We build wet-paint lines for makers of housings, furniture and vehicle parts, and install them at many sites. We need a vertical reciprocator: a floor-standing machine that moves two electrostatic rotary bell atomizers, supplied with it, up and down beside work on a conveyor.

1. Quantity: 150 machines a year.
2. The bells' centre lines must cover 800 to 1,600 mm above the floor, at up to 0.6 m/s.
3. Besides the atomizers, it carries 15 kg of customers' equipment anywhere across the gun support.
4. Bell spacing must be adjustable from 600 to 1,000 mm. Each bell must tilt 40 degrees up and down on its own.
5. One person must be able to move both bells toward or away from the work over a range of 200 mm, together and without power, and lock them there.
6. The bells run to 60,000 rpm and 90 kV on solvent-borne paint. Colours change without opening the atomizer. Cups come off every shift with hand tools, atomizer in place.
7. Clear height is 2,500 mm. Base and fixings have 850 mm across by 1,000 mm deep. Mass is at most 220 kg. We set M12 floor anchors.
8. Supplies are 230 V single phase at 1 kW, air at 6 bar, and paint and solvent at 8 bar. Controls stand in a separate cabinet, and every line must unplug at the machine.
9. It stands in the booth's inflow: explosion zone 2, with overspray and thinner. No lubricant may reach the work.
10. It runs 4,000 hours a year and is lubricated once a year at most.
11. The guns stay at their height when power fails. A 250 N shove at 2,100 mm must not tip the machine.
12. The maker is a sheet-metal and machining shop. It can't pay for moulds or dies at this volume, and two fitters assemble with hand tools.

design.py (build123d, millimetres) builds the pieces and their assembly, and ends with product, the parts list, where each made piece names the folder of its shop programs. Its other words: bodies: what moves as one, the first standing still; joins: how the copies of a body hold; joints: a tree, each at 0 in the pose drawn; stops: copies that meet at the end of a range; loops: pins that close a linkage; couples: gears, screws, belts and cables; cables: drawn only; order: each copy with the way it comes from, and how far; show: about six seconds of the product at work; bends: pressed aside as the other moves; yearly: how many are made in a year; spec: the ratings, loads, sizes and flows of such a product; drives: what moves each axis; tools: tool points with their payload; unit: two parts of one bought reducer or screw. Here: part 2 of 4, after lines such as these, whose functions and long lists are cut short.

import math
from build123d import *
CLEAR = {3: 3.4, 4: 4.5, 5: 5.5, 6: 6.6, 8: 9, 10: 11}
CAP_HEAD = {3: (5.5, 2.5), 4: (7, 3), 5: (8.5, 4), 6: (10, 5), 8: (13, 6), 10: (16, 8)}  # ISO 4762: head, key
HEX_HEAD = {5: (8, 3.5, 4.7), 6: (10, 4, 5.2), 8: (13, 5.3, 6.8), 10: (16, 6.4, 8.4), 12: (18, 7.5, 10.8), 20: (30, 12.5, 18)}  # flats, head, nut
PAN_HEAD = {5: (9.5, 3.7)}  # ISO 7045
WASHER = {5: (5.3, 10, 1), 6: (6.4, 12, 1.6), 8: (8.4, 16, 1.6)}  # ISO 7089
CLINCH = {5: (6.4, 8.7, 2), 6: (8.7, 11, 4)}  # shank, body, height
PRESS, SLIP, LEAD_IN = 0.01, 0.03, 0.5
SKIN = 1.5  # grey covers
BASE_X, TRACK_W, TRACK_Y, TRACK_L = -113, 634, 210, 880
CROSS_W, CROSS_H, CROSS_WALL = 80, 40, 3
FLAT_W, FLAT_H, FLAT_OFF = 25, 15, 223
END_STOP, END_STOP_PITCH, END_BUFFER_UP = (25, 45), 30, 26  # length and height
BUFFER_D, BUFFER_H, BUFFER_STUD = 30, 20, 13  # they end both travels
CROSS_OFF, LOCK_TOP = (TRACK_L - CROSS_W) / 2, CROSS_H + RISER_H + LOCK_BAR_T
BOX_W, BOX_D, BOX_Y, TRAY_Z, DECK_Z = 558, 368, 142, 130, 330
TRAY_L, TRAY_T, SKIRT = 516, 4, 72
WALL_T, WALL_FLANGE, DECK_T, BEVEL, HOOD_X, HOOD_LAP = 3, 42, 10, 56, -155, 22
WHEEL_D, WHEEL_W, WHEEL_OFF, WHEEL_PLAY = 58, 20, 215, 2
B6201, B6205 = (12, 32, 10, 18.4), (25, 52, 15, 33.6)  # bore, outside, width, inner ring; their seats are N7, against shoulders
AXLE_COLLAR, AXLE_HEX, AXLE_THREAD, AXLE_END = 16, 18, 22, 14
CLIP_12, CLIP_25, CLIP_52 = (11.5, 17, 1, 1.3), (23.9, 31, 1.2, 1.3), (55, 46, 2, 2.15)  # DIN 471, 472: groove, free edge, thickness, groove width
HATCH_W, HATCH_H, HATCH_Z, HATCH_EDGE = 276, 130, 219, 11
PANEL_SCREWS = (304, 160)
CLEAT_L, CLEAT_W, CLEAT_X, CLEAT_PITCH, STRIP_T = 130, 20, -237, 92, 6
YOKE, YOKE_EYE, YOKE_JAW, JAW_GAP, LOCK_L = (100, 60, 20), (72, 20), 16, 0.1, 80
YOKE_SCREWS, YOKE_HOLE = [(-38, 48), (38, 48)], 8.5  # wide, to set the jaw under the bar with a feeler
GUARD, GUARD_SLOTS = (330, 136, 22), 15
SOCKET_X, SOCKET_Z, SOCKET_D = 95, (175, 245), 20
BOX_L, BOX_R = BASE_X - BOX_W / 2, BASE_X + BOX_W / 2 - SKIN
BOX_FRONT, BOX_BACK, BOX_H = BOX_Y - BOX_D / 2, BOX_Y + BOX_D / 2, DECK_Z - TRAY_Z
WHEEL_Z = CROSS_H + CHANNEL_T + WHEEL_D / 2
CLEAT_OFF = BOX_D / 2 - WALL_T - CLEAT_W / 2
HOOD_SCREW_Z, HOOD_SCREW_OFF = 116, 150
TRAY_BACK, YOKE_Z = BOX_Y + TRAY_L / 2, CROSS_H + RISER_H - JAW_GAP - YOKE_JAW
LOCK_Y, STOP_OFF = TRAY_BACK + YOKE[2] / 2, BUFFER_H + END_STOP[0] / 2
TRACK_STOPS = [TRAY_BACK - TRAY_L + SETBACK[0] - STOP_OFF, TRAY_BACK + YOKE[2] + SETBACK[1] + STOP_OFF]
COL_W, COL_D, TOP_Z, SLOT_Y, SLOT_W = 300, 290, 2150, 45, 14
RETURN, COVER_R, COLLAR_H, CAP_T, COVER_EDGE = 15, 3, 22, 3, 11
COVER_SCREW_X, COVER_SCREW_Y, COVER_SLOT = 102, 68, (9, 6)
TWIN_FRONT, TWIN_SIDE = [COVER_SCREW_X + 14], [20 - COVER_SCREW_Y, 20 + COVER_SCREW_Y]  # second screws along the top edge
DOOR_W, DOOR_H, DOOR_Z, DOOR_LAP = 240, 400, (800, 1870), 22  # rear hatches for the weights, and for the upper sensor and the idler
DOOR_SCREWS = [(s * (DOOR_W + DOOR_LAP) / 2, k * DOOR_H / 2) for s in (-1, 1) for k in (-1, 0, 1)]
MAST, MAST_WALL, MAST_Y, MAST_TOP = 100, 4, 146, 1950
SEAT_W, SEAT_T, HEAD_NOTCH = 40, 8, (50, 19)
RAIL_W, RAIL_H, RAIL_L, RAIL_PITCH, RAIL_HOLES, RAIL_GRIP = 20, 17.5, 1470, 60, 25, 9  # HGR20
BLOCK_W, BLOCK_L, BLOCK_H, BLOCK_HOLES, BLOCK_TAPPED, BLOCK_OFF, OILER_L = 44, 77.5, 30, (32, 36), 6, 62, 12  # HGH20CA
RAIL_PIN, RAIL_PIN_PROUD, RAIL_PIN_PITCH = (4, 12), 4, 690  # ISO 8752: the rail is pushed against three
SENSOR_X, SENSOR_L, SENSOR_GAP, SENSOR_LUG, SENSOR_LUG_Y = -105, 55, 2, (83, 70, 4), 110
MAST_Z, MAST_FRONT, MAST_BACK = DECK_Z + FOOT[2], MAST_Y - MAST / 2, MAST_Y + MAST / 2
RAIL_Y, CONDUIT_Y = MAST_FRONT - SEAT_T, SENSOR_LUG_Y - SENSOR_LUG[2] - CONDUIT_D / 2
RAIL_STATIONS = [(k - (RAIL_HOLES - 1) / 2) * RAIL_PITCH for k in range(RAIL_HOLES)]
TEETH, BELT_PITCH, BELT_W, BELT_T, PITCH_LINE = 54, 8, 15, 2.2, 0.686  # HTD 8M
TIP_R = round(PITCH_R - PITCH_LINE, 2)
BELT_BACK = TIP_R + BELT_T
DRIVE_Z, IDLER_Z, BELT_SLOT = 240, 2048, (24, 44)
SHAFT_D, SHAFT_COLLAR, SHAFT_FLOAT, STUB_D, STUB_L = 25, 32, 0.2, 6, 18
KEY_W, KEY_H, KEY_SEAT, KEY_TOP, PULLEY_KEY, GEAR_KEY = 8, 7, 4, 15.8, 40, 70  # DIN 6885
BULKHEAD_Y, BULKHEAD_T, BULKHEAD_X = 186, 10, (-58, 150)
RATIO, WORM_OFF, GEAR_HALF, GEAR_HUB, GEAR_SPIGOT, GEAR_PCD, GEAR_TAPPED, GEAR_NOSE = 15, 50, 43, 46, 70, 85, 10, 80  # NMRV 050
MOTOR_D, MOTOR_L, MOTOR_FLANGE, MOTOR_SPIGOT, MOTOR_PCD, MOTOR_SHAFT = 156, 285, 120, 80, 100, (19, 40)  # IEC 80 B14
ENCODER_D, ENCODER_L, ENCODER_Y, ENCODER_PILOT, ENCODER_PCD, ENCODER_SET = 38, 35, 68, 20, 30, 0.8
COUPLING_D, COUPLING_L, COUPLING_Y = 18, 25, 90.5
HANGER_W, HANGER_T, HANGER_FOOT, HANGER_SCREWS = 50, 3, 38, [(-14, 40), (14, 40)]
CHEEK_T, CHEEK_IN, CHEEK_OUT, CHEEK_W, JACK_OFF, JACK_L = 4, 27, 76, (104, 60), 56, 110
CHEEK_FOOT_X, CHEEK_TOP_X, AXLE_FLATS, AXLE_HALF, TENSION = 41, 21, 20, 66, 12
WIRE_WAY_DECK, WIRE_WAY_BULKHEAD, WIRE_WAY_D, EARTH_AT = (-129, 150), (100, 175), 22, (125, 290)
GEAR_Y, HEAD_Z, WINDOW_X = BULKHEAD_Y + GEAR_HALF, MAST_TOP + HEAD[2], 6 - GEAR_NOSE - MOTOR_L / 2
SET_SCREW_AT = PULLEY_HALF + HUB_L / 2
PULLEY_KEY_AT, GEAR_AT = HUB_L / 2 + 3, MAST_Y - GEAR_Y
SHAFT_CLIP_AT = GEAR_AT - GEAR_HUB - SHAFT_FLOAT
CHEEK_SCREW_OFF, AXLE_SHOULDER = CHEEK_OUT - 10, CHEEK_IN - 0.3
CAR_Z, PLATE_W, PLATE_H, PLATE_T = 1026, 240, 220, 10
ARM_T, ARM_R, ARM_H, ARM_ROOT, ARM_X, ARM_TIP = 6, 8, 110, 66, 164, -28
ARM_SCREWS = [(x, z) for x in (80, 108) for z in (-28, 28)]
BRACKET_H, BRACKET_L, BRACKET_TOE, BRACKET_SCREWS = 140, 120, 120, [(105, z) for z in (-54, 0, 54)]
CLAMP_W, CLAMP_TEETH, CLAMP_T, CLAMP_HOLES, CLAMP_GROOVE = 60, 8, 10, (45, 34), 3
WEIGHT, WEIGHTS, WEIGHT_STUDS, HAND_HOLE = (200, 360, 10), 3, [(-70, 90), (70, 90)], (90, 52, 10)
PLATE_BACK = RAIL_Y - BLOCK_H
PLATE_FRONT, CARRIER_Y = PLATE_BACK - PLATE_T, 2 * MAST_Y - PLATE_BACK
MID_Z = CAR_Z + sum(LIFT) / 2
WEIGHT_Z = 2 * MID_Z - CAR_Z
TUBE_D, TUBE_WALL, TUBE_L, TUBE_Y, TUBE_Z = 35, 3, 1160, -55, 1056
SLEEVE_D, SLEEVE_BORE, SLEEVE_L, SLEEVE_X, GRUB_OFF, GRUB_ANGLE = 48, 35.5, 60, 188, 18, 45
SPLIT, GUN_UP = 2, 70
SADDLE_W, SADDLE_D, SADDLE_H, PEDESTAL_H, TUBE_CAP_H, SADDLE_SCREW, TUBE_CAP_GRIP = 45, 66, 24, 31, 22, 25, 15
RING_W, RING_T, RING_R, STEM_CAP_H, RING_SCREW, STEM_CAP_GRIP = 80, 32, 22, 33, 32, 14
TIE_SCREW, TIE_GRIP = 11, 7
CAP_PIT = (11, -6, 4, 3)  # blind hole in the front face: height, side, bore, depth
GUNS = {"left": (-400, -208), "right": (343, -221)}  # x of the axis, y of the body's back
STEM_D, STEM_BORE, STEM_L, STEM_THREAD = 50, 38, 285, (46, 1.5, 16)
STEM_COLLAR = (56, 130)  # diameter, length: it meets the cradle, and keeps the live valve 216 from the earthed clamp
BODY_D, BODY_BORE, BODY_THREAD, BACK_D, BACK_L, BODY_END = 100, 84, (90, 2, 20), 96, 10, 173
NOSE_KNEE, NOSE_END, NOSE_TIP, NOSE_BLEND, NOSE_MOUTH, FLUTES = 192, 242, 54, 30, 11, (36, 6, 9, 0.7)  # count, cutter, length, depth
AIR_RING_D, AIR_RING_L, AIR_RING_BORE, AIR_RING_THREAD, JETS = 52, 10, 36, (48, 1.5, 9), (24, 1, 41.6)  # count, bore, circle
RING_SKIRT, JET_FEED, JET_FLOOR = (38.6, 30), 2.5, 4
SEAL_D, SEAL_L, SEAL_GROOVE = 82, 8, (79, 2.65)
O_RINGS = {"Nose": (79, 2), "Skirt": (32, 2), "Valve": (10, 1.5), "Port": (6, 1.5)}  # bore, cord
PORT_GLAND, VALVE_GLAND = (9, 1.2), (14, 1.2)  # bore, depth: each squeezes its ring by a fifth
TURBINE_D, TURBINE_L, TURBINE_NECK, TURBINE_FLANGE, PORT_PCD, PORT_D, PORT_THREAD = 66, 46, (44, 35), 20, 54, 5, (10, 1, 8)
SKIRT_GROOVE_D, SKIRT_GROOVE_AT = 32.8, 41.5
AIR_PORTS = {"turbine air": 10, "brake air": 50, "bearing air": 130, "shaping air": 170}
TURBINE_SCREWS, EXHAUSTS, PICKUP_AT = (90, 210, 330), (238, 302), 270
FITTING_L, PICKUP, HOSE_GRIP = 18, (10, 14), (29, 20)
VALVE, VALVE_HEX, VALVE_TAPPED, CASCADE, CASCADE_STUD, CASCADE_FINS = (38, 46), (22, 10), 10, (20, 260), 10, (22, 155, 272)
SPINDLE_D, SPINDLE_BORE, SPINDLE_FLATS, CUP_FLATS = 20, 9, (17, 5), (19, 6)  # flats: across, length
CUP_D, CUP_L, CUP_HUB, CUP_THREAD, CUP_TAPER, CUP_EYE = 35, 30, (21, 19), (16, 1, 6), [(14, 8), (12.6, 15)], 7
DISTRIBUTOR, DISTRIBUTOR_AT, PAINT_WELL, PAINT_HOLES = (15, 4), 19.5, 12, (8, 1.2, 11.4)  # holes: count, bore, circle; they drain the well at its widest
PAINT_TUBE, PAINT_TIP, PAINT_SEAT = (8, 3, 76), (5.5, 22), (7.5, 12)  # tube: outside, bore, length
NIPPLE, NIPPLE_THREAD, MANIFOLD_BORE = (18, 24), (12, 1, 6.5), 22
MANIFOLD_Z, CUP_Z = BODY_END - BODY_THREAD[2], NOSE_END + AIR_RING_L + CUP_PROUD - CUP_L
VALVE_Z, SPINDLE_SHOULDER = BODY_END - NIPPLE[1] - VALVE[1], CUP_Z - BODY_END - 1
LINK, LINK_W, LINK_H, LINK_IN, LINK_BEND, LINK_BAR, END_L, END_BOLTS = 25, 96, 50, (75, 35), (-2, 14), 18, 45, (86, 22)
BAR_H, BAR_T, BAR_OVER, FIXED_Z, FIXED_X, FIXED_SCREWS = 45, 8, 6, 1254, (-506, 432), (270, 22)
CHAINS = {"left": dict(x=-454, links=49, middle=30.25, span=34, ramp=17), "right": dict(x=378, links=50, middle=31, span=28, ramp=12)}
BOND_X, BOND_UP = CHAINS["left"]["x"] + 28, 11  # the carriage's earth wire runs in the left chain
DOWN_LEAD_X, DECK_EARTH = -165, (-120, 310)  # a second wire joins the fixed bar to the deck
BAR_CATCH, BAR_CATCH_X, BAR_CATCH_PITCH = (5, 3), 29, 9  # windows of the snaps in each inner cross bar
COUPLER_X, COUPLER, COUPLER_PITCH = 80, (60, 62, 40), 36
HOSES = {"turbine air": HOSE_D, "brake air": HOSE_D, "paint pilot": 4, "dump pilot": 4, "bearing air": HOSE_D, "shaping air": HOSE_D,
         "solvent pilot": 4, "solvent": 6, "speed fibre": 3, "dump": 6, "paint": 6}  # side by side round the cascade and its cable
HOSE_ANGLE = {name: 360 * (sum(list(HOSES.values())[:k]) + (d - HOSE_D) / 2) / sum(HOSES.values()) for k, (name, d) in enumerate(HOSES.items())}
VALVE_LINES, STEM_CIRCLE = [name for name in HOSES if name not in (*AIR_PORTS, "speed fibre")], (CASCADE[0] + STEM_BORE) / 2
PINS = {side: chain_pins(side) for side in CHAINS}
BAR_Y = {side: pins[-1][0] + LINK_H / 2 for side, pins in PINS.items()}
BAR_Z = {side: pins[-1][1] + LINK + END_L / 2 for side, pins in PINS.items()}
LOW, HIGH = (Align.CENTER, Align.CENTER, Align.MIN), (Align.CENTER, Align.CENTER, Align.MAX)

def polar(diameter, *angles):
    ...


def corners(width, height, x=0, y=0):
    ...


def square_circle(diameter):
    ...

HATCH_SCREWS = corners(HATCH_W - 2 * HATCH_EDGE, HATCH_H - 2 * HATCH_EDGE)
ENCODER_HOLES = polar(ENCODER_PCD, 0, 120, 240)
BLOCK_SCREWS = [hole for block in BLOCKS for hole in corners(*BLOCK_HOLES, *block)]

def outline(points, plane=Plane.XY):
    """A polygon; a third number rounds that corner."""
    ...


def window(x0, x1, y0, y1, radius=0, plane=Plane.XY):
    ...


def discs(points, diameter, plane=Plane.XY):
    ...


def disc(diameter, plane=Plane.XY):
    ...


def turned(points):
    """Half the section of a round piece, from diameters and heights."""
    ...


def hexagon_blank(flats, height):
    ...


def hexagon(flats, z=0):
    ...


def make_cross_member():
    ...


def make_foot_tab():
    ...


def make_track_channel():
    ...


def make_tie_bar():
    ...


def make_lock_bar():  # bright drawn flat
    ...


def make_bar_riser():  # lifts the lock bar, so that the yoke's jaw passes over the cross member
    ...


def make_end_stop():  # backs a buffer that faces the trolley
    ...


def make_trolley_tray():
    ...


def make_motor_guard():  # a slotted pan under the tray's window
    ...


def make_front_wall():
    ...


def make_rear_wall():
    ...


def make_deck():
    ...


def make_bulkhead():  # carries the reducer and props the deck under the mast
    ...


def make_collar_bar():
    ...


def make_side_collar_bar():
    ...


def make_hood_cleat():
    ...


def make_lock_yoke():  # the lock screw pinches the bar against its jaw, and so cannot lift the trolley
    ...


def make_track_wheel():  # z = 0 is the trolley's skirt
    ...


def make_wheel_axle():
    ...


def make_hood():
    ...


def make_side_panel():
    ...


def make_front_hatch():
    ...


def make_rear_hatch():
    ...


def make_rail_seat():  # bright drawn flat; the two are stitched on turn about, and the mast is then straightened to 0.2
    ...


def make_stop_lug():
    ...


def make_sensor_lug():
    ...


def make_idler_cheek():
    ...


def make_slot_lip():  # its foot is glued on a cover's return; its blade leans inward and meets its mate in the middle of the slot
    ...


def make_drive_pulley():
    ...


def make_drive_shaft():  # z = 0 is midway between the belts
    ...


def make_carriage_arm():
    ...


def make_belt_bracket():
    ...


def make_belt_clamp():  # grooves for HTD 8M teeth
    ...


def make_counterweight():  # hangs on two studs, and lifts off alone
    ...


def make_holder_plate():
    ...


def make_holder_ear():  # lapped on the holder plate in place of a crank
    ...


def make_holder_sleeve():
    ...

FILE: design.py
# ---- Cross clamps: each half lies on +y of its bore, which runs along z
def make_tube_saddle():
    with BuildPart() as p:
        half = [(SADDLE_D / 2, SPLIT / 2), (SADDLE_D / 2, SADDLE_H, 1.5), (RING_T / 2, SADDLE_H, 6.5), (RING_T / 2, PEDESTAL_H)]
        extrude(outline(half + [(-q[0], *q[1:]) for q in half[::-1]]), SADDLE_W / 2, both=True)
        Hole(TUBE_D / 2)
        extrude(discs([(s * SADDLE_SCREW, 0) for s in (-1, 1)], 6, Plane.XZ), -17, mode=Mode.SUBTRACT)
        ties = [(0, s * TIE_SCREW) for s in (-1, 1)]
        extrude(discs(ties, CLEAR[5], Plane.XZ), -PEDESTAL_H, mode=Mode.SUBTRACT)
        extrude(discs(ties, 10, Plane.XZ), TIE_GRIP - PEDESTAL_H, mode=Mode.SUBTRACT)
    return p.part


def make_tube_cap():
    with BuildPart() as p:
        w = SADDLE_D / 2
        extrude(outline([(-w, SPLIT / 2), (w, SPLIT / 2), (w, TUBE_CAP_H, 1.5), (-w, TUBE_CAP_H, 1.5)]), SADDLE_W / 2, both=True)
        Hole(TUBE_D / 2)
        screws = [(s * SADDLE_SCREW, 0) for s in (-1, 1)]
        extrude(discs(screws, CLEAR[6], Plane.XZ), -TUBE_CAP_H, mode=Mode.SUBTRACT)
        extrude(discs(screws, 11, Plane.XZ.offset(-TUBE_CAP_GRIP)), -TUBE_CAP_H, mode=Mode.SUBTRACT)
        extrude(discs([CAP_PIT[:2]], CAP_PIT[2], Plane.YZ.offset(w)), -CAP_PIT[3], mode=Mode.SUBTRACT)
    return p.part


def ring_half(height):
    with BuildPart() as p:
        w = RING_W / 2
        extrude(outline([(-w, SPLIT / 2), (w, SPLIT / 2), (w, height, RING_R), (-w, height, RING_R)]), RING_T / 2, both=True)
        Hole(STEM_D / 2)
    return p.part


def make_stem_cradle():
    with BuildPart() as p:
        add(ring_half(GUN_UP - PEDESTAL_H))
        extrude(discs([(s * RING_SCREW, 0) for s in (-1, 1)], 6, Plane.XZ), -16, mode=Mode.SUBTRACT)
        extrude(discs([(s * TIE_SCREW, 0) for s in (-1, 1)], 5, Plane.XZ.offset(PEDESTAL_H - GUN_UP)), 13, mode=Mode.SUBTRACT)
    return p.part


def make_stem_cap():
    with BuildPart() as p:
        add(ring_half(STEM_CAP_H))
        screws = [(s * RING_SCREW, 0) for s in (-1, 1)]
        extrude(discs(screws, CLEAR[6], Plane.XZ), -STEM_CAP_H, mode=Mode.SUBTRACT)
        extrude(discs(screws, 11, Plane.XZ.offset(-STEM_CAP_GRIP)), -STEM_CAP_H, mode=Mode.SUBTRACT)
    return p.part


# ---- Atomizer
def make_gun_stem():
    d, pitch, length = STEM_THREAD
    with BuildPart() as p:
        revolve(turned([(STEM_BORE + 4, -STEM_L), (STEM_D - 3, -STEM_L), (STEM_D, 1.5 - STEM_L), (STEM_D, -STEM_COLLAR[1]), (STEM_COLLAR[0], -STEM_COLLAR[1]), (STEM_COLLAR[0], 0), (d - 2.4, 0), (d - 2.4, 2.5), (d, 2.5),
                        (d, length - 1.2), (d - 2.4, length), (STEM_BORE + 1, length), (STEM_BORE, length - 0.5), (STEM_BORE, 2 - STEM_L)]), Axis.Z)
    return p.part


def make_gun_back():
    d, top, neck = BODY_THREAD[0], BACK_L + BODY_THREAD[2] - 3, STEM_THREAD[2]
    with BuildPart() as p:
        revolve(turned([(STEM_THREAD[0], 0), (BACK_D, 0, 3), (BACK_D, BACK_L), (d - 3, BACK_L), (d - 3, BACK_L + 4), (d, BACK_L + 4), (d, top - 1.5), (d - 3, top),
                        (78, top), (56, neck), (STEM_THREAD[0], neck)]), Axis.Z)
    return p.part


def make_gun_sleeve():  # both ends alike but for the bevel
    d, _, deep = BODY_THREAD
    length = BODY_END - BACK_L
    mouth = [(d, 0), (d, deep - 4), (d + 0.6, deep - 4), (d + 0.6, deep), (BODY_BORE, deep)]
    with BuildPart() as p:
        revolve(turned([(BACK_D - 1, 0), (BODY_D, 6), (BODY_D, length), *[(x, length - z) for x, z in mouth], *mouth[::-1]]), Axis.Z)
    return p.part


def make_gun_manifold():
    d, _, deep = BODY_THREAD
    top, groove, spigot, bore = 2 * deep + SEAL_L, 2 * deep + 2.5, SEAL_D - 0.2, MANIFOLD_BORE
    with BuildPart() as p:
        revolve(turned([(bore, 0), (d - 3, 0), (d, 1.5), (d, 2 * deep - 1.5), (d - 3, 2 * deep), (spigot, 2 * deep), (spigot, groove), (SEAL_GROOVE[0], groove),
                        (SEAL_GROOVE[0], groove + SEAL_GROOVE[1]), (spigot, groove + SEAL_GROOVE[1]), (spigot, top - LEAD_IN), (spigot - 1, top),
                        (TURBINE_D + 1, top), (TURBINE_D, top - LEAD_IN), (TURBINE_D, deep), (bore, deep)]), Axis.Z)
        with Locations(*polar(PORT_PCD, *AIR_PORTS.values(), *EXHAUSTS)):
            Hole(PORT_D / 2)
        ports = polar(PORT_PCD, *AIR_PORTS.values())
        extrude(discs(ports, PORT_THREAD[0]), PORT_THREAD[2], mode=Mode.SUBTRACT)  # M10 x 1 for the fittings
        extrude(discs(ports, PORT_GLAND[0], Plane.XY.offset(deep)), -PORT_GLAND[1], mode=Mode.SUBTRACT)
        with Locations(*polar(PORT_PCD, PICKUP_AT)):  # M6 for the speed pick-up
            Hole(6 / 2)
        with Locations(*polar(PORT_PCD, *TURBINE_SCREWS)):
            Hole(CLEAR[4] / 2)
    return p.part


def make_gun_nose():
    d, _, deep = BODY_THREAD
    length, mouth = NOSE_END - BODY_END, AIR_RING_THREAD[0]
    count, cutter, run, depth = FLUTES
    with BuildPart() as p:
        revolve(turned([(d, 0), (BODY_D, 0), (BODY_D, NOSE_KNEE - BODY_END, NOSE_BLEND), (NOSE_TIP, length), (mouth, length), (mouth, length - NOSE_MOUTH),
                        (mouth + 2, length - NOSE_MOUTH - 1), (SEAL_D - 4, deep + SEAL_L + 1), (SEAL_D, deep + SEAL_L + 1), (SEAL_D, deep + 2), (SEAL_D + 1.5, deep + 0.5),
                        (d + 0.6, deep + 0.5), (d + 0.6, deep - 3.5), (d, deep - 3.5)]), Axis.Z)
        with PolarLocations((BODY_D + cutter) / 2 - depth, count):  # grip flutes
            Cylinder(cutter / 2, run, align=LOW, mode=Mode.SUBTRACT)
    return p.part


def make_air_ring():  # its skirt slides over an O-ring on the turbine, so that shaping air leaves by the jets alone; it comes off over the cup
    (d, _, deep), (skirt, reach) = AIR_RING_THREAD, RING_SKIRT
    jets = polar(JETS[2], *range(0, 360, 360 // JETS[0]))
    with BuildPart() as p:
        revolve(turned([(AIR_RING_BORE + 1, -reach), (skirt, -reach), (skirt, -deep), (d - 2.2, -deep), (d, 1.1 - deep), (d, -2.5), (d - 2.2, -2.5), (d - 2.2, 0), (AIR_RING_D, 0),
                        (AIR_RING_D, AIR_RING_L, 4), (AIR_RING_BORE + 1.5, AIR_RING_L), (AIR_RING_BORE, AIR_RING_L - 0.75), (AIR_RING_BORE, 1.2 - reach)]), Axis.Z)
        extrude(discs(jets, JET_FEED, Plane.XY.offset(-deep)), deep + JET_FLOOR, mode=Mode.SUBTRACT)
        extrude(discs(jets, JETS[1]), AIR_RING_L, mode=Mode.SUBTRACT)
    return p.part


def spanner_flats(across, z):
    with BuildSketch() as sketch:
        with GridLocations(0, 2 * across, 1, 2):
            Rectangle(across, across)
    return Plane.XY.offset(z) * sketch.sketch


def make_bell_cup():  # balanced on its taper to 0.05 g mm with the distributor in; that is no step here
    (d, _, deep), (hub, neck), (mouth, floor) = CUP_THREAD, CUP_HUB, CUP_TAPER
    with BuildPart() as p:
        revolve(turned([(d, 0), (hub - 1, 0), (hub, 0.5), (hub, neck), (CUP_D, CUP_L - 1.5), (CUP_D, CUP_L), (CUP_D - 0.8, CUP_L), (DISTRIBUTOR[0], DISTRIBUTOR_AT + DISTRIBUTOR[1]),
                        (DISTRIBUTOR[0], DISTRIBUTOR_AT), (PAINT_WELL, DISTRIBUTOR_AT), (CUP_EYE, floor[1] + 1), (CUP_EYE, floor[1]), floor, mouth,
                        (d + 0.4, mouth[1]), (d + 0.4, deep), (d, deep)]), Axis.Z)
        extrude(spanner_flats(CUP_FLATS[0], 0), CUP_FLATS[1], mode=Mode.SUBTRACT)
    return p.part


def make_distributor():
    d, length = DISTRIBUTOR[0] + 4 * PRESS, DISTRIBUTOR[1]
    with BuildPart() as p:
        revolve(turned([(0, 0), (d - 1, 0), (d, 0.5), (d, length), (4, length), (3, length + 1), (0, length + 1)]), Axis.Z)
        with PolarLocations(PAINT_HOLES[2] / 2, PAINT_HOLES[0]):
            Hole(PAINT_HOLES[1] / 2)
    return p.part


def make_paint_tube():
    (outside, bore, length), (tip, run), seat, deep = PAINT_TUBE, PAINT_TIP, PAINT_SEAT[0] + 3 * PRESS, PAINT_SEAT[1]
    with BuildPart() as p:
        revolve(turned([(bore, 0), (seat - 1, 0), (seat, 1), (seat, deep + 0.5), (outside, deep + 1), (outside, length - run - 2), (tip, length - run),
                        (tip, length - 0.7), (tip - 1.4, length), (bore, length)]), Axis.Z)
    return p.part


def make_paint_nipple():  # screws into the turbine's back, and carries the paint tube before it and the valve behind it
    (flats, length), (d, pitch, tip), (seat, deep) = NIPPLE, NIPPLE_THREAD, PAINT_SEAT
    root, gland, floor = d - 1.4 * pitch, VALVE_GLAND[1] - length, VALVE_TAPPED - length
    with BuildPart() as p:
        extrude(hexagon(flats), -length)
        revolve(turned([(0, 0), (root, 0), (root, 1.6), (d, 1.6), (d, tip - 0.7), (root, tip), (0, tip)]), Axis.Z)
        revolve(turned([(0, -length), (VALVE_GLAND[0], -length), (VALVE_GLAND[0], gland), (PORT_THREAD[0], gland), (PORT_THREAD[0], floor), (PORT_THREAD[0] - 1, floor),
                        (PORT_THREAD[0] - 1, floor + 2), (PAINT_TUBE[1], floor + 2), (PAINT_TUBE[1], tip - deep), (seat, tip - deep), (seat, tip - 0.3), (seat + 0.6, tip), (0, tip)]),
                Axis.Z, mode=Mode.SUBTRACT)
    return p.part


# ---- Standard parts
def shank(d, length):
    tip = min(0.12 * d, 0.6)
    return turned([(0, -length), (d - 2 * tip, -length), (d, tip - length), (d, 0), (0, 0)])


def make_cap_screw(d, length):
    head, key = CAP_HEAD[d]
    with BuildPart() as p:
        revolve(shank(d, length), Axis.Z)
        revolve(turned([(0, 0), (head, 0), (head, 0.9 * d), (head - 0.17 * d, d), (0, d)]), Axis.Z)
        extrude(hexagon(key, d), -0.55 * d, mode=Mode.SUBTRACT)
    return p.part


def make_pan_screw(d, length):
    head, high = PAN_HEAD[d]
    with BuildPart() as p:
        revolve(shank(d, length), Axis.Z)
        revolve(turned([(0, 0), (head, 0), (head, high, 2), (0, high)]), Axis.Z)
        with BuildSketch(Plane.XY.offset(high)):
            Rectangle(d - 0.4, 1)
            Rectangle(1, d - 0.4)
        extrude(amount=-2.2, mode=Mode.SUBTRACT)
    return p.part


def make_hex_bolt(d, length):
    flats, high, _ = HEX_HEAD[d]
    with BuildPart() as p:
        revolve(hexagon_blank(flats, high), Axis.Z)
        extrude(hexagon(flats), high, mode=Mode.INTERSECT)
        revolve(shank(d, length), Axis.Z)
    return p.part


def make_set_screw(d, length):
    with BuildPart() as p:
        revolve(shank(d, length), Axis.Z)
        extrude(hexagon(d / 2), -0.39 * length, mode=Mode.SUBTRACT)
    return p.part


def make_nut(d, high=None, insert=False):
    flats, high = HEX_HEAD[d][0], high or HEX_HEAD[d][2]
    with BuildPart() as p:
        revolve(hexagon_blank(flats, high), Axis.Z)
        extrude(hexagon(flats), high, mode=Mode.INTERSECT)
        if insert:
            revolve(turned([(0, high), (0.94 * flats, high), (0.8 * flats, high + 0.3 * d), (0, high + 0.3 * d)]), Axis.Z)
        Hole(d / 2)
    return p.part


def make_ring(bore, outside, high):
    with BuildPart() as p:
        Cylinder(outside / 2, high, align=LOW)
        Hole(bore / 2)
    return p.part


def make_clinch_nut(d):
    neck, body, high = CLINCH[d]
    with BuildPart() as p:
        revolve(turned([(d, -0.9), (neck, -0.9), (neck, 0), (body, 0), (body, high), (d, high)]), Axis.Z)
    return p.part


def make_bearing_ring(bearing, outer):
    bore, outside, width, race = bearing
    with BuildPart() as p:
        add(make_ring(race + 0.1, outside, width) if outer else make_ring(bore, race, width))
        chamfer(p.edges().filter_by(GeomType.CIRCLE).group_by(SortBy.RADIUS)[-1 if outer else 0], 0.3)
    return p.part


def make_circlip(clip):
    groove, edge, thickness, _ = clip
    with BuildPart() as p:
        add(make_ring(min(groove, edge), max(groove, edge), thickness))
        extrude(window(-groove, 0, -groove / 12, groove / 12), thickness, mode=Mode.SUBTRACT)
    return p.part


def make_key(length):
    with BuildPart() as p:
        with BuildSketch():
            SlotOverall(length, KEY_W)
        extrude(amount=KEY_H)
    return p.part


def make_lock_knob():
    with BuildPart() as p:
        revolve(turned([(0, 0), (20, 0), (20, 14), (50, 18), (50, 32, 4), (0, 32)]), Axis.Z)
        with PolarLocations(29, 7):
            Hole(8)
        revolve(shank(10, LOCK_L), Axis.Z)
    return p.part


def make_buffer():
    with BuildPart() as p:
        revolve(turned([(0, 0), (BUFFER_D, 0), (BUFFER_D, BUFFER_H, 2), (0, BUFFER_H)]), Axis.Z)
        revolve(shank(8, BUFFER_STUD), Axis.Z)
    return p.part


def make_grommet():
    with BuildPart() as p:
        bore, rim = WIRE_WAY_D - 4, WIRE_WAY_D + 3
        revolve(turned([(bore, -2), (rim, -2), (rim, 0), (WIRE_WAY_D, 0), (WIRE_WAY_D, DECK_T), (rim, DECK_T), (rim, DECK_T + 2), (bore, DECK_T + 2)]), Axis.Z)
    return p.part


def make_o_ring(bore, cord):
    with BuildPart() as p:
        Torus((bore + cord) / 2, cord / 2)
    return p.part


# ---- Bought units
def rail_section(play=0):
    w, h = RAIL_W / 2 + play, RAIL_H + play
    half = [(w, 0), (w, 5), (w - 2.5, 8), (w - 2.5, 11 - play), (w, 13.5 - play), (w, h - 1.5), (w - 1.5, h)]
    return outline(half + [(-x, z) for x, z in half[::-1]], Plane.XZ)


def make_profile_rail():
    with BuildPart() as p:
        extrude(rail_section(), RAIL_L / 2, both=True)
        with Locations(*[(0, v, RAIL_H) for v in RAIL_STATIONS]):
            CounterBoreHole(3, 4.75, RAIL_H - RAIL_GRIP)
    return p.part


def make_rail_block():
    with BuildPart() as p:
        extrude(window(-BLOCK_W / 2, BLOCK_W / 2, 4.6, BLOCK_H, plane=Plane.XZ), 25.25, both=True)
        extrude(window(1 - BLOCK_W / 2, BLOCK_W / 2 - 1, 4.6, BLOCK_H - 1, 2, Plane.XZ), BLOCK_L / 2, both=True)  # end seals
        extrude(window(1.5 - BLOCK_W / 2, BLOCK_W / 2 - 1.5, 4.6, BLOCK_H - 1.5, plane=Plane.XZ), BLOCK_L / 2 + OILER_L)  # oil cartridge
        extrude(rail_section(0.03), BLOCK_L, both=True, mode=Mode.SUBTRACT)
        with Locations(*[(x, y, BLOCK_H) for x, y in corners(*BLOCK_HOLES)]):
            Hole(5 / 2, BLOCK_TAPPED)
    return p.part


def make_belt():
    with BuildPart() as p:
        with BuildSketch():
            SlotCenterToCenter(IDLER_Z - DRIVE_Z, 2 * BELT_BACK, rotation=90)
            SlotCenterToCenter(IDLER_Z - DRIVE_Z, 2 * TIP_R, rotation=90, mode=Mode.SUBTRACT)
        extrude(amount=BELT_W / 2, both=True)
    return p.part


WORM_PLANE = Plane((-GEAR_NOSE, -WORM_OFF, 0), (0, 0, -1), (1, 0, 0))
GEAR_FLANGE_T = 8


def make_reducer_housing():  # z is the output axis
    with BuildPart() as p:
        extrude(window(-58, 60, -84, 60, 8), 26, both=True)
        extrude(disc(100), GEAR_HALF, both=True)
        extrude(disc(GEAR_SPIGOT - SLIP), GEAR_HALF + 2.5, both=True)
        for y0, y1 in ((53, 60), (-84, -77)):  # feet
            extrude(window(-44, 50, y0, y1), GEAR_HALF - 1, both=True)
        extrude(disc(MOTOR_FLANGE, WORM_PLANE), GEAR_FLANGE_T)
        extrude(disc(50, WORM_PLANE), GEAR_NOSE + 63)
        extrude(disc(78), 15, both=True, mode=Mode.SUBTRACT)  # oil chamber
        Hole(40.1 / 2)
        for d, deep in ((MOTOR_SPIGOT, 4), (30.1, 50), (26.1, 132)):
            extrude(disc(d, WORM_PLANE), deep, mode=Mode.SUBTRACT)
        extrude(discs(square_circle(MOTOR_PCD), CLEAR[6], WORM_PLANE), GEAR_FLANGE_T, mode=Mode.SUBTRACT)
        extrude(discs(square_circle(GEAR_PCD), 8, Plane.XY.offset(GEAR_HALF)), -GEAR_TAPPED, mode=Mode.SUBTRACT)
    return p.part


def make_reducer_wheel():
    with BuildPart() as p:
        Cylinder(20, 2 * GEAR_HUB)
        Cylinder(36.5, 29.8)
        Hole(SHAFT_D / 2)
        chamfer(p.edges().filter_by(GeomType.CIRCLE).group_by(SortBy.RADIUS)[0], LEAD_IN)
        extrude(window(0, KEY_TOP, -KEY_W / 2, KEY_W / 2), GEAR_HUB, both=True, mode=Mode.SUBTRACT)
    return p.part


def make_reducer_worm():  # z = 0 is the motor's flange
    d, length = MOTOR_SHAFT
    with BuildPart() as p:
        revolve(turned([(d, 4.5), (30, 4.5), (30, 49.9), (26, 49.9), (26, 131.9), (0, 131.9), (0, length + 1), (d, length + 1)]), Axis.Z)
        extrude(window(0, 12.3, -3, 3), length + 1, mode=Mode.SUBTRACT)
    return p.part


TERMINAL_BOX = (-122, -45, 90, 84)  # lid, front end, length, width


def make_motor():
    lid, front, length, width = TERMINAL_BOX
    with BuildPart() as p:
        revolve(turned([(0, 3), (MOTOR_SPIGOT - SLIP, 3), (MOTOR_SPIGOT - SLIP, 0), (MOTOR_FLANGE, 0), (MOTOR_FLANGE, -16), (136, -26), (136, -185), (0, -185)]), Axis.Z)
        with BuildSketch(Plane.XY.offset(-30)):  # cooling fins
            with PolarLocations(MOTOR_D / 2 - 7, 24):
                Rectangle(12, 3)
        extrude(amount=-135)
        extrude(window(-width / 2, width / 2, front - length, front, 8, Plane.YZ), lid)
        extrude(discs([(lid + 22, 0)], 24, Plane.XY.offset(front)), 20)  # cable gland
        revolve(turned([(0, 3), (20.1, 3), (20.1, -25), (76, -25), (76, -165), (20.1, -165), (20.1, -185), (0, -185)]), Axis.Z, mode=Mode.SUBTRACT)
        extrude(discs(square_circle(MOTOR_PCD), 6), -12, mode=Mode.SUBTRACT)
    return p.part


def make_motor_rotor():
    d, length = MOTOR_SHAFT
    with BuildPart() as p:
        revolve(turned([(0, length), (d - 1, length), (d, length - 0.5), (d, 4.5), (20, 4.5), (20, -25.1), (26, -25.1), (26, -45), (75, -45), (75, -145), (26, -145), (26, -164.9), (20, -164.9),
                        (20, -185.2), (76, -185.2), (76, -193), (20, -193), (20, -240), (120, -240), (120, -243), (34, -243), (34, -268), (0, -268)]), Axis.Z)
        extrude(window(0, 12, -3, 3, plane=Plane.XY.offset(6)), 32)  # key
        with BuildSketch(Plane.XY.offset(-243)):  # fan
            with PolarLocations(38, 7):
                Rectangle(43, 2)
        extrude(amount=-25)
    return p.part


def make_motor_brake():
    with BuildPart() as p:
        revolve(turned([(82, -185), (102, -185), (102, -228), (30, -228), (30, -193.2), (82, -193.2)]), Axis.Z)
    return p.part


def make_fan_cowl():
    with BuildPart() as p:
        revolve(turned([(MOTOR_D, -165), (MOTOR_D, -MOTOR_L, 16), (0, -MOTOR_L), (0, 1 - MOTOR_L), (MOTOR_D - 2, 1 - MOTOR_L, 15), (MOTOR_D - 2, -165)]), Axis.Z)
        with BuildSketch(Plane.XY.offset(-168)):  # lugs on the end shield
            with PolarLocations(72.7, 4, 45):
                Rectangle(9.4, 8)
        extrude(amount=-12)
        with BuildSketch(Plane.XY.offset(-MOTOR_L)):
            with GridLocations(12, 0, 7, 1):
                Rectangle(7, 80)
        extrude(amount=1, mode=Mode.SUBTRACT)
    return p.part


def make_encoder():
    with BuildPart() as p:
        revolve(turned([(0, -ENCODER_L), (ENCODER_D, -ENCODER_L, 2), (ENCODER_D, 0), (ENCODER_PILOT, 0), (ENCODER_PILOT, 5), (6.1, 5), (6.1, -14.9), (25, -14.9), (25, -17.1), (0, -17.1)]), Axis.Z)
        extrude(discs(ENCODER_HOLES, 3), -7, mode=Mode.SUBTRACT)
    return p.part


def make_encoder_shaft():  # with its code disc
    with BuildPart() as p:
        revolve(turned([(0, -17), (24, -17), (24, -15), (STUB_D, -15), (STUB_D, 20), (0, 20)]), Axis.Z)
    return p.part


COUPLING_SCREW = 8.5


def make_coupling():
    with BuildPart() as p:
        Cylinder(COUPLING_D / 2, COUPLING_L)
        Hole(STUB_D / 2)
        with Locations(*[(0, 4 * (-1) ** k, 2.4 * (k - 1.5)) for k in range(4)]):  # beams
            Box(COUPLING_D + 2, COUPLING_D + 1, 0.6, mode=Mode.SUBTRACT)
        extrude(discs([(0, s * COUPLING_SCREW) for s in (-1, 1)], 4, Plane.YZ), COUPLING_D, mode=Mode.SUBTRACT)
    return p.part


def make_limit_sensor():
    with BuildPart() as p:
        revolve(turned([(0, 0), (11, 0), (12, 0.5), (12, SENSOR_L - 5), (8, SENSOR_L - 5), (7, SENSOR_L), (0, SENSOR_L)]), Axis.Z)
    return p.part


SOCKET_IN = 18


def make_socket(pins):
    with BuildPart() as p:
        revolve(turned([(0, -SOCKET_IN), (SOCKET_D, -SOCKET_IN), (SOCKET_D, 0), (23, 0), (23, 22), (19, 22), (19, 8), (0, 8)]), Axis.Z)
        extrude(hexagon(27), 5)
        with Locations((0, 0, 8)):
            with PolarLocations(5.5, pins):
                Cylinder(0.8, 9, align=LOW)
            with Locations((0, 9.2)):  # key
                Box(2, 2, 14, align=LOW)
    return p.part


LUG_L, LUG_T, LUG_BARREL = 18, 1, 5


def make_earth_lug():
    with BuildPart() as p:
        Cylinder(5, LUG_T, align=LOW)
        extrude(window(-LUG_BARREL / 2, LUG_BARREL / 2, -LUG_L, 0), LUG_T)
        extrude(window(-LUG_BARREL / 2, LUG_BARREL / 2, -LUG_L, -LUG_L / 2), LUG_BARREL)
        Hole(5.3 / 2)
    return p.part


def chain_link(bored=True, pinned=True, back_bend=1.0):
    """A link from its eye at the origin to its own pin, one pitch along -z; it bends toward -y."""
    inner, outer, h, gap, eye = LINK_IN[0] / 2, LINK_W / 2, LINK_H / 2, 0.3, 9
    middle, wedge = (inner + outer) / 2, h * math.tan(math.radians(LINK_BEND[1] / 2)) + gap
    with BuildPart() as p:
        extrude(outline([(h, -back_bend), (0, -gap), (-h, -wedge), (-h, wedge - LINK), (0, gap - LINK), (h, 1 - LINK)], Plane.YZ.offset(inner)), outer - inner)
        if bored:
            extrude(disc(2 * (eye + gap), Plane.YZ), middle + 0.1, mode=Mode.SUBTRACT)
            extrude(disc(2 * eye, Plane.YZ.offset(middle + 0.1)), outer - middle - 0.1)
            extrude(disc(8.2, Plane.YZ), outer - 1.5, mode=Mode.SUBTRACT)
        if pinned:
            extrude(discs([(0, -LINK)], 2 * (eye + gap), Plane.YZ.offset(middle - 0.1)), outer, mode=Mode.SUBTRACT)
            extrude(discs([(0, -LINK)], 2 * eye, Plane.YZ.offset(inner)), middle - 0.1 - inner)
            extrude(discs([(0, -LINK)], 8, Plane.YZ.offset(inner)), outer - inner - 1.8)
        extrude(window(LINK_IN[1] / 2, h, -(LINK + LINK_BAR) / 2, -max((LINK - LINK_BAR) / 2, back_bend), plane=Plane.YZ), inner)
        extrude(window(-h, -LINK_IN[1] / 2, -(LINK + LINK_BAR) / 2, -(LINK - LINK_BAR) / 2, plane=Plane.YZ), inner)
        with Locations(*[(BAR_CATCH_X, -h, s * BAR_CATCH_PITCH / 2 - LINK / 2) for s in (-1, 1)]):
            Box(BAR_CATCH[0], LINK_H - LINK_IN[1], BAR_CATCH[1], mode=Mode.SUBTRACT)
        mirror(about=Plane.YZ)
    return p.part


def make_chain_link():
    return chain_link()


def make_chain_end(fixed):
    """An end link with two bolting blocks; the moving one pivots both ways."""
    z = END_L / 2 if fixed else -LINK - END_L / 2
    with BuildPart() as p:
        add(chain_link(bored=False) if fixed else chain_link(pinned=False, back_bend=5))
        with Locations(*[(s * (LINK_W + LINK_IN[0]) / 4, 0, z + (-2 if fixed else 2)) for s in (-1, 1)]):
            Box((LINK_W - LINK_IN[0]) / 2, LINK_H, END_L + 4)
        extrude(discs(corners(*END_BOLTS, 0, z), CLEAR[5], Plane.XZ), LINK_H, both=True, mode=Mode.SUBTRACT)
        extrude(discs(corners(END_BOLTS[0], 26), CLEAR[5], Plane.XY.offset(z + math.copysign(END_L / 2, z))), 6, both=True, mode=Mode.SUBTRACT)
    return p.part


COUPLER_FOOT, COUPLER_AXIS = 4, 42


def make_hose_coupler():
    length, high, width = COUPLER
    with BuildPart() as p:
        Box(length, width, COUPLER_FOOT, align=LOW)
        Box(14, width, COUPLER_AXIS, align=LOW)
        extrude(discs([(0, COUPLER_AXIS)], 2 * (high - COUPLER_AXIS) + 2, Plane.YZ), 12, both=True)
        with GridLocations(COUPLER_PITCH, 0, 2, 1):
            Hole(CLEAR[4] / 2)
    return p.part

def make_turbine():  # z = 0 is its back
    bore, nose, groove = SPINDLE_D + 0.06, AIR_RING_BORE - 0.3, (SKIRT_GROOVE_AT, SKIRT_GROOVE_AT + SEAL_GROOVE[1])
    with BuildPart() as p:
        revolve(turned([(NIPPLE_THREAD[0], 0), (TURBINE_D - 1.1, 0), (TURBINE_D - 0.1, 0.5), (TURBINE_D - 0.1, TURBINE_FLANGE), (TURBINE_NECK[0], TURBINE_FLANGE), TURBINE_NECK,
                        (nose, TURBINE_NECK[1]), (nose, groove[0]), *[(SKIRT_GROOVE_D, z) for z in groove], (nose, groove[1]), (nose, TURBINE_L - 0.5), (nose - 1, TURBINE_L),
                        (bore, TURBINE_L), (bore, 13.05), (43, 13.05), (43, 6.95), (NIPPLE_THREAD[0], 6.95)]), Axis.Z)
        for angle, z in [(AIR_PORTS["turbine air"], 10), (AIR_PORTS["brake air"], 10), (AIR_PORTS["bearing air"], 16), *[(a, 10) for a in (*EXHAUSTS, PICKUP_AT)]]:
            extrude(discs(polar(PORT_PCD, angle), PORT_D), z + 2, mode=Mode.SUBTRACT)
            extrude(discs([(0, z)], 3, Plane.YZ.rotated((0, 0, angle))), PORT_PCD / 2, mode=Mode.SUBTRACT)
        extrude(discs(polar(PORT_PCD, AIR_PORTS["shaping air"]), PORT_D), TURBINE_FLANGE, mode=Mode.SUBTRACT)
        extrude(discs(polar(PORT_PCD, *TURBINE_SCREWS), 4), 12, mode=Mode.SUBTRACT)
    return p.part


def make_turbine_rotor():
    cup, (d, _, deep), ((d0, z0), (d1, z1)) = CUP_Z - BODY_END, CUP_THREAD, CUP_TAPER
    root, tip = [(d0 + (d1 - d0) * (z - z0) / (z1 - z0), cup + z) for z in (deep + 0.5, z1 - 0.5)]
    with BuildPart() as p:
        revolve(turned([(SPINDLE_BORE, 7), (42, 7), (42, 13), (SPINDLE_D, 13), (SPINDLE_D, SPINDLE_SHOULDER), (d, SPINDLE_SHOULDER), (d, root[1]), root, tip,
                        (CUP_EYE, tip[1]), (CUP_EYE, cup), (SPINDLE_BORE, SPINDLE_SHOULDER)]), Axis.Z)
        extrude(spanner_flats(SPINDLE_FLATS[0], SPINDLE_SHOULDER), -SPINDLE_FLATS[1], mode=Mode.SUBTRACT)
        with PolarLocations(21, 16):  # buckets
            Hole(2.5)
    return p.part


PORT_STUB, VALVE_STUB, VALVE_PORT, PICKUP_STUB = PORT_THREAD[2] - 1.5, VALVE_TAPPED - 1.5, 12, 12


def make_air_fitting():
    with BuildPart() as p:
        revolve(shank(PORT_THREAD[0], PORT_STUB), Axis.Z)
        revolve(turned([(0, 0), (13, 0), (13, FITTING_L - 3), (11, FITTING_L - 3), (11, FITTING_L), (0, FITTING_L)]), Axis.Z)
        extrude(hexagon(5, -PORT_STUB), PORT_STUB + 6, mode=Mode.SUBTRACT)
        extrude(disc(8, Plane.XY.offset(6)), FITTING_L, mode=Mode.SUBTRACT)
    return p.part


def make_paint_valve():
    with BuildPart() as p:
        revolve(shank(PORT_THREAD[0], VALVE_STUB), Axis.Z)
        extrude(hexagon(VALVE_HEX[0]), VALVE_HEX[1])
        extrude(disc(VALVE[0], Plane.XY.offset(VALVE_HEX[1])), VALVE[1] - VALVE_HEX[1])
        extrude(disc(PAINT_TUBE[1]), VALVE[1] / 2, both=True, mode=Mode.SUBTRACT)
        back = Plane.XY.offset(VALVE[1])
        extrude(disc(6, back), -CASCADE_STUD - 2, mode=Mode.SUBTRACT)
        for name in VALVE_LINES:  # push-in ports
            extrude(discs(polar(STEM_CIRCLE, -HOSE_ANGLE[name]), HOSES[name], back), -VALVE_PORT, mode=Mode.SUBTRACT)
    return p.part


def make_cascade():  # its stud charges the valve; three fins centre its 24 V end in the stem
    with BuildPart() as p:
        revolve(shank(6, CASCADE_STUD), Axis.Z)
        revolve(turned([(0, 0), (CASCADE[0], 0), (CASCADE[0], CASCADE[1], 3), (0, CASCADE[1])]), Axis.Z)
        for angle in CASCADE_FINS:
            fin = [(0, CASCADE[1] - 40), (STEM_BORE / 2 - 0.3, CASCADE[1] - 30), (STEM_BORE / 2 - 0.3, CASCADE[1] - 15), (0, CASCADE[1] - 5)]
            extrude(outline(fin, Plane.XZ.rotated((0, 0, -angle))), 1, both=True)
    return p.part


def make_speed_pickup():  # its tip looks at the buckets of the turbine's wheel
    with BuildPart() as p:
        extrude(hexagon(PICKUP[0]), PICKUP[1])
        revolve(shank(6, PICKUP_STUB), Axis.Z)
        revolve(shank(4, BODY_THREAD[2] + 11), Axis.Z)
    return p.part


# ---- Places
UP, DOWN, FRONT, BACK, RIGHT, LEFT = (0, 0, 1), (0, 0, -1), (0, -1, 0), (0, 1, 0), (1, 0, 0), (-1, 0, 0)
ACROSS = {UP: RIGHT, DOWN: RIGHT, FRONT: RIGHT, BACK: LEFT, RIGHT: BACK, LEFT: FRONT}
SIDES = {-1: LEFT, 1: RIGHT}


def at(x=0, y=0, z=0, way=UP, spin=0):
    """The place of a piece whose own z points that way."""
    return Plane((x, y, z), ACROSS[way], way).location * Rot(0, 0, spin)


GUN_Z = TUBE_Z + GUN_UP
YOKE_SEATS = [at(BASE_X + x, TRAY_BACK + YOKE[2], YOKE_Z + z, BACK) for x, z in YOKE_SCREWS]
WHEELS = [at(BASE_X + s * BOX_W / 2, BOX_Y + k * WHEEL_OFF, WHEEL_Z, way) for s, way in SIDES.items() for k in (-1, 1)]
DRIVE, IDLER = at(0, MAST_Y, DRIVE_Z, FRONT), at(0, MAST_Y, IDLER_Z, FRONT)
REDUCER, MOTOR = at(0, GEAR_Y, DRIVE_Z, FRONT), at(-GEAR_NOSE, GEAR_Y, DRIVE_Z - WORM_OFF, RIGHT)
ENCODER = at(0, ENCODER_Y, DRIVE_Z, BACK, 180)
RAILS = [at(0, RAIL_Y, MID_Z, FRONT), at(0, MAST_BACK + SEAT_T, MID_Z, BACK)]
SLIDES = [rail * at(y=z - MID_Z) for rail, z in zip(RAILS, (CAR_Z, WEIGHT_Z))]
BRACKETS = [at(0, PLATE_BACK, CAR_Z), at(0, CARRIER_Y, WEIGHT_Z, spin=180)]
CLAMPS = [BRACKETS[b] * at(TIP_R, MAST_Y - PLATE_BACK, k * CLAMP_HOLES[1], RIGHT) for b, k in ((0, -1), (0, 1), (1, 0))]
STUD_SEATS = [at(x, CARRIER_Y, WEIGHT_Z + z, FRONT) for x, z in WEIGHT_STUDS]
ARM_SEATS = [at(s * x, PLATE_FRONT - ARM_T, CAR_Z + z, FRONT) for s in SIDES for x, z in ARM_SCREWS]
BRACKET_SEATS = [bracket * at(x, ARM_T, z, BACK) for bracket in BRACKETS for x, z in BRACKET_SCREWS]
CHEEK_SEATS = [at(x, y, HEAD_Z + CHEEK_T) for x, y in corners(2 * CHEEK_FOOT_X, 2 * CHEEK_SCREW_OFF, 0, MAST_Y)]
BLOCK_SEATS = [slide * at(x, y, BLOCK_H + PLATE_T) for slide in SLIDES for x, y in BLOCK_SCREWS]
REDUCER_SEATS = [at(x, BULKHEAD_Y - BULKHEAD_T, DRIVE_Z + z, FRONT) for x, z in square_circle(GEAR_PCD)]
DECK_SEATS = [at(x, y, DECK_Z) for x, y in HANGER_SCREWS]
SKIRT_SEATS = [at(BOX_L - SKIN, BOX_Y + k * HOOD_SCREW_OFF, HOOD_SCREW_Z, LEFT) for k in (-1, 1)]
PANEL_SEATS = [at(BOX_R + SKIN, y, z, RIGHT) for y, z in corners(*PANEL_SCREWS, BOX_Y, TRAY_Z + BOX_H / 2)]
HATCH_SEATS = [at(BASE_X + x, BOX_FRONT - SKIN, HATCH_Z + z, FRONT) for x, z in HATCH_SCREWS]
DOOR_SEATS = [at(x, COL_D + SKIN, middle + z, BACK) for middle in DOOR_Z for x, z in DOOR_SCREWS]
TOP_SEATS = [at(x, y, TOP_Z) for x, y in corners(2 * CHEEK_TOP_X, 2 * JACK_OFF, 0, MAST_Y)]
EARTH_SEATS = [at(EARTH_AT[0], BULKHEAD_Y - BULKHEAD_T, EARTH_AT[1], FRONT), at(BOND_X, COL_D + BAR_T, FIXED_Z + BOND_UP, BACK), at(BOND_X, BAR_Y["left"], BAR_Z["left"] + BOND_UP, FRONT),
               at(DOWN_LEAD_X, COL_D + BAR_T, FIXED_Z, BACK), at(*DECK_EARTH, DECK_Z, spin=-90)]
ON_WASHER = {d: at(z=size[2]) for d, size in WASHER.items()}
COVER_ROWS = (DECK_Z + COVER_EDGE, TOP_Z - COVER_EDGE)
COVER_SEATS = [at(s * COVER_SCREW_X, y, z, way) for y, way in ((0, FRONT), (COL_D, BACK)) for s in SIDES for z in COVER_ROWS]
COVER_SEATS += [at(s * COL_W / 2, COL_D / 2 + k * COVER_SCREW_Y, z, way) for s, way in SIDES.items() for k in (-1, 1) for z in COVER_ROWS]
TWIN_SEATS = [at(x, 0, COVER_ROWS[1], FRONT) for x in TWIN_FRONT] + [at(s * COL_W / 2, COL_D / 2 + y, COVER_ROWS[1], way) for s, way in SIDES.items() for y in TWIN_SIDE]
HOLDERS = [at(s * SLEEVE_X, TUBE_Y, TUBE_Z, RIGHT, 180 - GRUB_ANGLE) for s in SIDES]
GUN_X = [x for x, _ in GUNS.values()]
BELLS = [at(x, y, GUN_Z, FRONT) for x, y in GUNS.values()]
LINKS = {side: [Location((CHAINS[side]["x"], y, z), (-heading, 0, 0)) for y, z, heading in pins] for side, pins in PINS.items()}
CHAIN_BOLTS = [at(c["x"] + s * END_BOLTS[0] / 2, COL_D, FIXED_Z + END_BOLTS[1] / 2, FRONT) for c in CHAINS.values() for s in SIDES]
CHAIN_BOLTS += [at(c["x"] + s * END_BOLTS[0] / 2, BAR_Y[side] - LINK_H, BAR_Z[side] - END_BOLTS[1] / 2, FRONT) for side, c in CHAINS.items() for s in SIDES]


def behind(seats, grip):
    """The places of the nuts for screws on these seats."""
    return [seat * at(z=-grip, way=DOWN) for seat in seats]


def on_manifolds(*angles):
    return [bell * at(x, y, MANIFOLD_Z, DOWN) for bell in BELLS for x, y in polar(PORT_PCD, *angles)]


if __name__ == "__main__":
    cross_member, foot_tab, track_channel = make_cross_member(), make_foot_tab(), make_track_channel()
    collar_bar, side_collar_bar, hood_cleat = make_collar_bar(), make_side_collar_bar(), make_hood_cleat()
    wheel, wheel_axle, wheel_circlip, wheel_nut = make_track_wheel(), make_wheel_axle(), make_circlip(CLIP_12), make_nut(12, insert=True)
    wheel_inner, wheel_outer = make_bearing_ring(B6201, False), make_bearing_ring(B6201, True)
    idler_inner, idler_outer = make_bearing_ring(B6205, False), make_bearing_ring(B6205, True)
    bar_riser, end_stop, rear_hatch, rail_pin = make_bar_riser(), make_end_stop(), make_rear_hatch(), make_ring(0.6 * RAIL_PIN[0], *RAIL_PIN)
    rail_seat, stop_lug, sensor_lug = make_rail_seat(), make_stop_lug(), make_sensor_lug()
    profile_rail, rail_block, buffer, limit_sensor = make_profile_rail(), make_rail_block(), make_buffer(), make_limit_sensor()
    idler_cheek, slot_lip, grommet, counterweight = make_idler_cheek(), make_slot_lip(), make_grommet(), make_counterweight()
    carriage_arm, belt_bracket, belt_clamp, toothed_belt = make_carriage_arm(), make_belt_bracket(), make_belt_clamp(), make_belt()
    holder_plate, holder_ear, holder_sleeve = make_holder_plate(), make_holder_ear(), make_holder_sleeve()
    tube_saddle, tube_cap, stem_cradle, stem_cap = make_tube_saddle(), make_tube_cap(), make_stem_cradle(), make_stem_cap()
    gun_stem, gun_back, gun_sleeve, gun_manifold, gun_nose = make_gun_stem(), make_gun_back(), make_gun_sleeve(), make_gun_manifold(), make_gun_nose()
    air_ring, paint_nipple, bell_cup, distributor, paint_tube = make_air_ring(), make_paint_nipple(), make_bell_cup(), make_distributor(), make_paint_tube()
    o_ring, speed_pickup = {name: make_o_ring(*size) for name, size in O_RINGS.items()}, make_speed_pickup()
    turbine, turbine_rotor, air_fitting, paint_valve, cascade = make_turbine(), make_turbine_rotor(), make_air_fitting(), make_paint_valve(), make_cascade()
    link, fixed_end, moving_end, hose_coupler = make_chain_link(), make_chain_end(True), make_chain_end(False), make_hose_coupler()
    cap = {size: make_cap_screw(*size) for size in ((3, 8), (4, 8), (4, 10), (4, 30), (5, 16), (5, 70), (6, 16), (6, 20), (6, 25), (6, 30), (8, 16), (8, 20), (8, 70))}
    bolt = {size: make_hex_bolt(*size) for size in ((6, 16), (8, JACK_L), (10, 25), (10, 50))}
    grub = {size: make_set_screw(*size) for size in ((4, 6), (6, 6), (6, 12))}
    pan, long_pan, earth_lug = make_pan_screw(5, 8), make_pan_screw(5, 10), make_earth_lug()
    washer_5, washer_6, washer_8, circlip_25 = make_ring(*WASHER[5]), make_ring(*WASHER[6]), make_ring(*WASHER[8]), make_circlip(CLIP_25)
    nut_5, nut_8, nut_10, sensor_nut, socket_nut = make_nut(5, insert=True), make_nut(8), make_nut(10), make_nut(12, 6), make_nut(20, 10)
    clinch_5, clinch_6, hose_grommet = make_clinch_nut(5), make_clinch_nut(6), make_ring(HOSE_GRIP[0], STEM_BORE, HOSE_GRIP[1])
    assembly = Compound(children=[
        *[at(BASE_X, TRACK_Y + k * CROSS_OFF, CROSS_H / 2) * cross_member for k in (-1, 1)],  # Cross member
        *[at(BASE_X + s * TRACK_W / 2, TRACK_Y + k * CROSS_OFF, spin=90 - 90 * s) * foot_tab for k in (-1, 1) for s in SIDES],  # Foot tab
        *[at(BASE_X + s * TRACK_W / 2, TRACK_Y, CROSS_H, spin=90 - 90 * s) * track_channel for s in SIDES],  # Track channel
        at(BASE_X + FLAT_OFF, TRACK_Y, CROSS_H) * make_tie_bar(),  # Tie bar-1
        *[at(BASE_X, y, CROSS_H) * bar_riser for y in TRACK_STOPS],  # Bar riser
        at(BASE_X, sum(TRACK_STOPS) / 2, LOCK_TOP) * make_lock_bar(),  # Lock bar-1
        *[at(BASE_X, y, LOCK_TOP) * end_stop for y in TRACK_STOPS],  # End stop
        *[at(BASE_X + s * END_STOP_PITCH / 2, y, LOCK_TOP + END_STOP[1]) * cap[8, 70] for y in TRACK_STOPS for s in SIDES],  # End stop screw
        *[at(BASE_X, y + way[1] * END_STOP[0] / 2, LOCK_TOP + END_BUFFER_UP, way) * buffer for y, way in zip(TRACK_STOPS, (BACK, FRONT))],  # Track buffer

        at(BASE_X, BOX_Y, TRAY_Z) * make_trolley_tray(),  # Trolley tray-1
        at(WINDOW_X, GEAR_Y, TRAY_Z - TRAY_T - GUARD[2], DOWN) * make_motor_guard(),  # Motor guard-1
        at(0, BOX_FRONT, TRAY_Z) * make_front_wall(),  # Front wall-1
        at(0, BOX_BACK, TRAY_Z) * make_rear_wall(),  # Rear wall-1
        at(0, BULKHEAD_Y, DRIVE_Z, FRONT) * make_bulkhead(),  # Bulkhead-1
        at(0, MAST_Y, DECK_Z - DECK_T) * make_deck(),  # Deck-1
        *[at(0, y, COVER_ROWS[0], way) * collar_bar for y, way in ((SKIN, BACK), (COL_D - SKIN, FRONT))],  # Collar bar
        *[at(s * (COL_W / 2 - SKIN), COL_D / 2, COVER_ROWS[0], SIDES[-s]) * side_collar_bar for s in SIDES],  # Side collar bar
        *[at(CLEAT_X, BOX_Y + k * CLEAT_OFF, DECK_Z - STRIP_T) * hood_cleat for k in (-1, 1)],  # Hood cleat
        at(BASE_X, TRAY_BACK, YOKE_Z, BACK) * make_lock_yoke(),  # Lock yoke-1
        *[place * washer_6 for place in YOKE_SEATS],  # Yoke washer
        *[place * ON_WASHER[6] * cap[6, 30] for place in YOKE_SEATS],  # Yoke screw
        *[place * clinch_6 for place in behind(YOKE_SEATS, YOKE[2] + TRAY_T)],  # Yoke clinch nut
        at(BASE_X, LOCK_Y, LOCK_TOP + LOCK_L) * make_lock_knob(),  # Lock screw-1
        *[place * wheel_axle for place in WHEELS],  # Wheel axle
        *[place * at(z=-TRAY_T, way=DOWN) * wheel_nut for place in WHEELS],  # Axle nut
        *[place * wheel for place in WHEELS],  # Track wheel
        *[place * at(z=AXLE_COLLAR) * wheel_inner for place in WHEELS],  # Wheel bearing inner ring
        *[place * at(z=AXLE_COLLAR) * wheel_outer for place in WHEELS],  # Wheel bearing outer ring
        *[place * at(z=AXLE_COLLAR + B6201[2]) * wheel_circlip for place in WHEELS],  # Wheel circlip
        at(BOX_L, BOX_Y, DECK_Z) * make_hood(),  # Hood-1
        *[at(x, y, DECK_Z + SKIN) * pan for x, y in corners(CLEAT_PITCH, 2 * CLEAT_OFF, CLEAT_X, BOX_Y)],  # Hood screw
        *[place * pan for place in SKIRT_SEATS],  # Hood screw
        *[place * clinch_5 for place in behind(SKIRT_SEATS, SKIN + TRAY_T)],  # Hood clinch nut
        at(BOX_R, BOX_Y, TRAY_Z + BOX_H / 2, RIGHT) * make_side_panel(),  # Side panel-1
        *[place * pan for place in PANEL_SEATS],  # Panel screw
        *[place * clinch_5 for place in behind(PANEL_SEATS, SKIN + WALL_T)],  # Panel clinch nut
        at(BASE_X, BOX_FRONT, HATCH_Z, FRONT) * make_front_hatch(),  # Front hatch-1
        *[place * pan for place in HATCH_SEATS],  # Hatch screw
        *[place * clinch_5 for place in behind(HATCH_SEATS, SKIN + WALL_T)],  # Hatch clinch nut

        REDUCER * make_reducer_housing(),  # Reducer housing-1
        REDUCER * make_reducer_wheel(),  # Reducer wheel-1
        MOTOR * make_reducer_worm(),  # Reducer worm-1
        MOTOR * make_motor(),  # Motor stator-1
        MOTOR * make_motor_rotor(),  # Motor rotor-1
        MOTOR * make_motor_brake(),  # Motor brake-1
        MOTOR * make_fan_cowl(),  # Motor cowl-1
        *[MOTOR * at(x, y, GEAR_FLANGE_T) * bolt[6, 16] for x, y in square_circle(MOTOR_PCD)],  # Motor bolt
        *[place * washer_8 for place in REDUCER_SEATS],  # Reducer washer
        *[place * ON_WASHER[8] * cap[8, 20] for place in REDUCER_SEATS],  # Reducer screw
        DRIVE * make_drive_shaft(),  # Drive shaft-1
        DRIVE * at(SHAFT_D / 2 - KEY_SEAT, 0, GEAR_AT, RIGHT, 90) * make_key(GEAR_KEY),  # Reducer key-1
        DRIVE * at(SHAFT_D / 2 - KEY_SEAT, 0, PULLEY_KEY_AT, RIGHT, 90) * make_key(PULLEY_KEY),  # Pulley key-1
        DRIVE * at(z=SHAFT_CLIP_AT, way=DOWN) * circlip_25,  # Shaft circlip-1
        DRIVE * make_drive_pulley(),  # Drive pulley-1
        DRIVE * at(SHAFT_D / 2 - KEY_SEAT + KEY_H + 12, 0, SET_SCREW_AT, RIGHT) * grub[6, 12],  # Pulley set screw-1
        at(0, COUPLING_Y, DRIVE_Z, FRONT) * make_coupling(),  # Encoder coupling-1
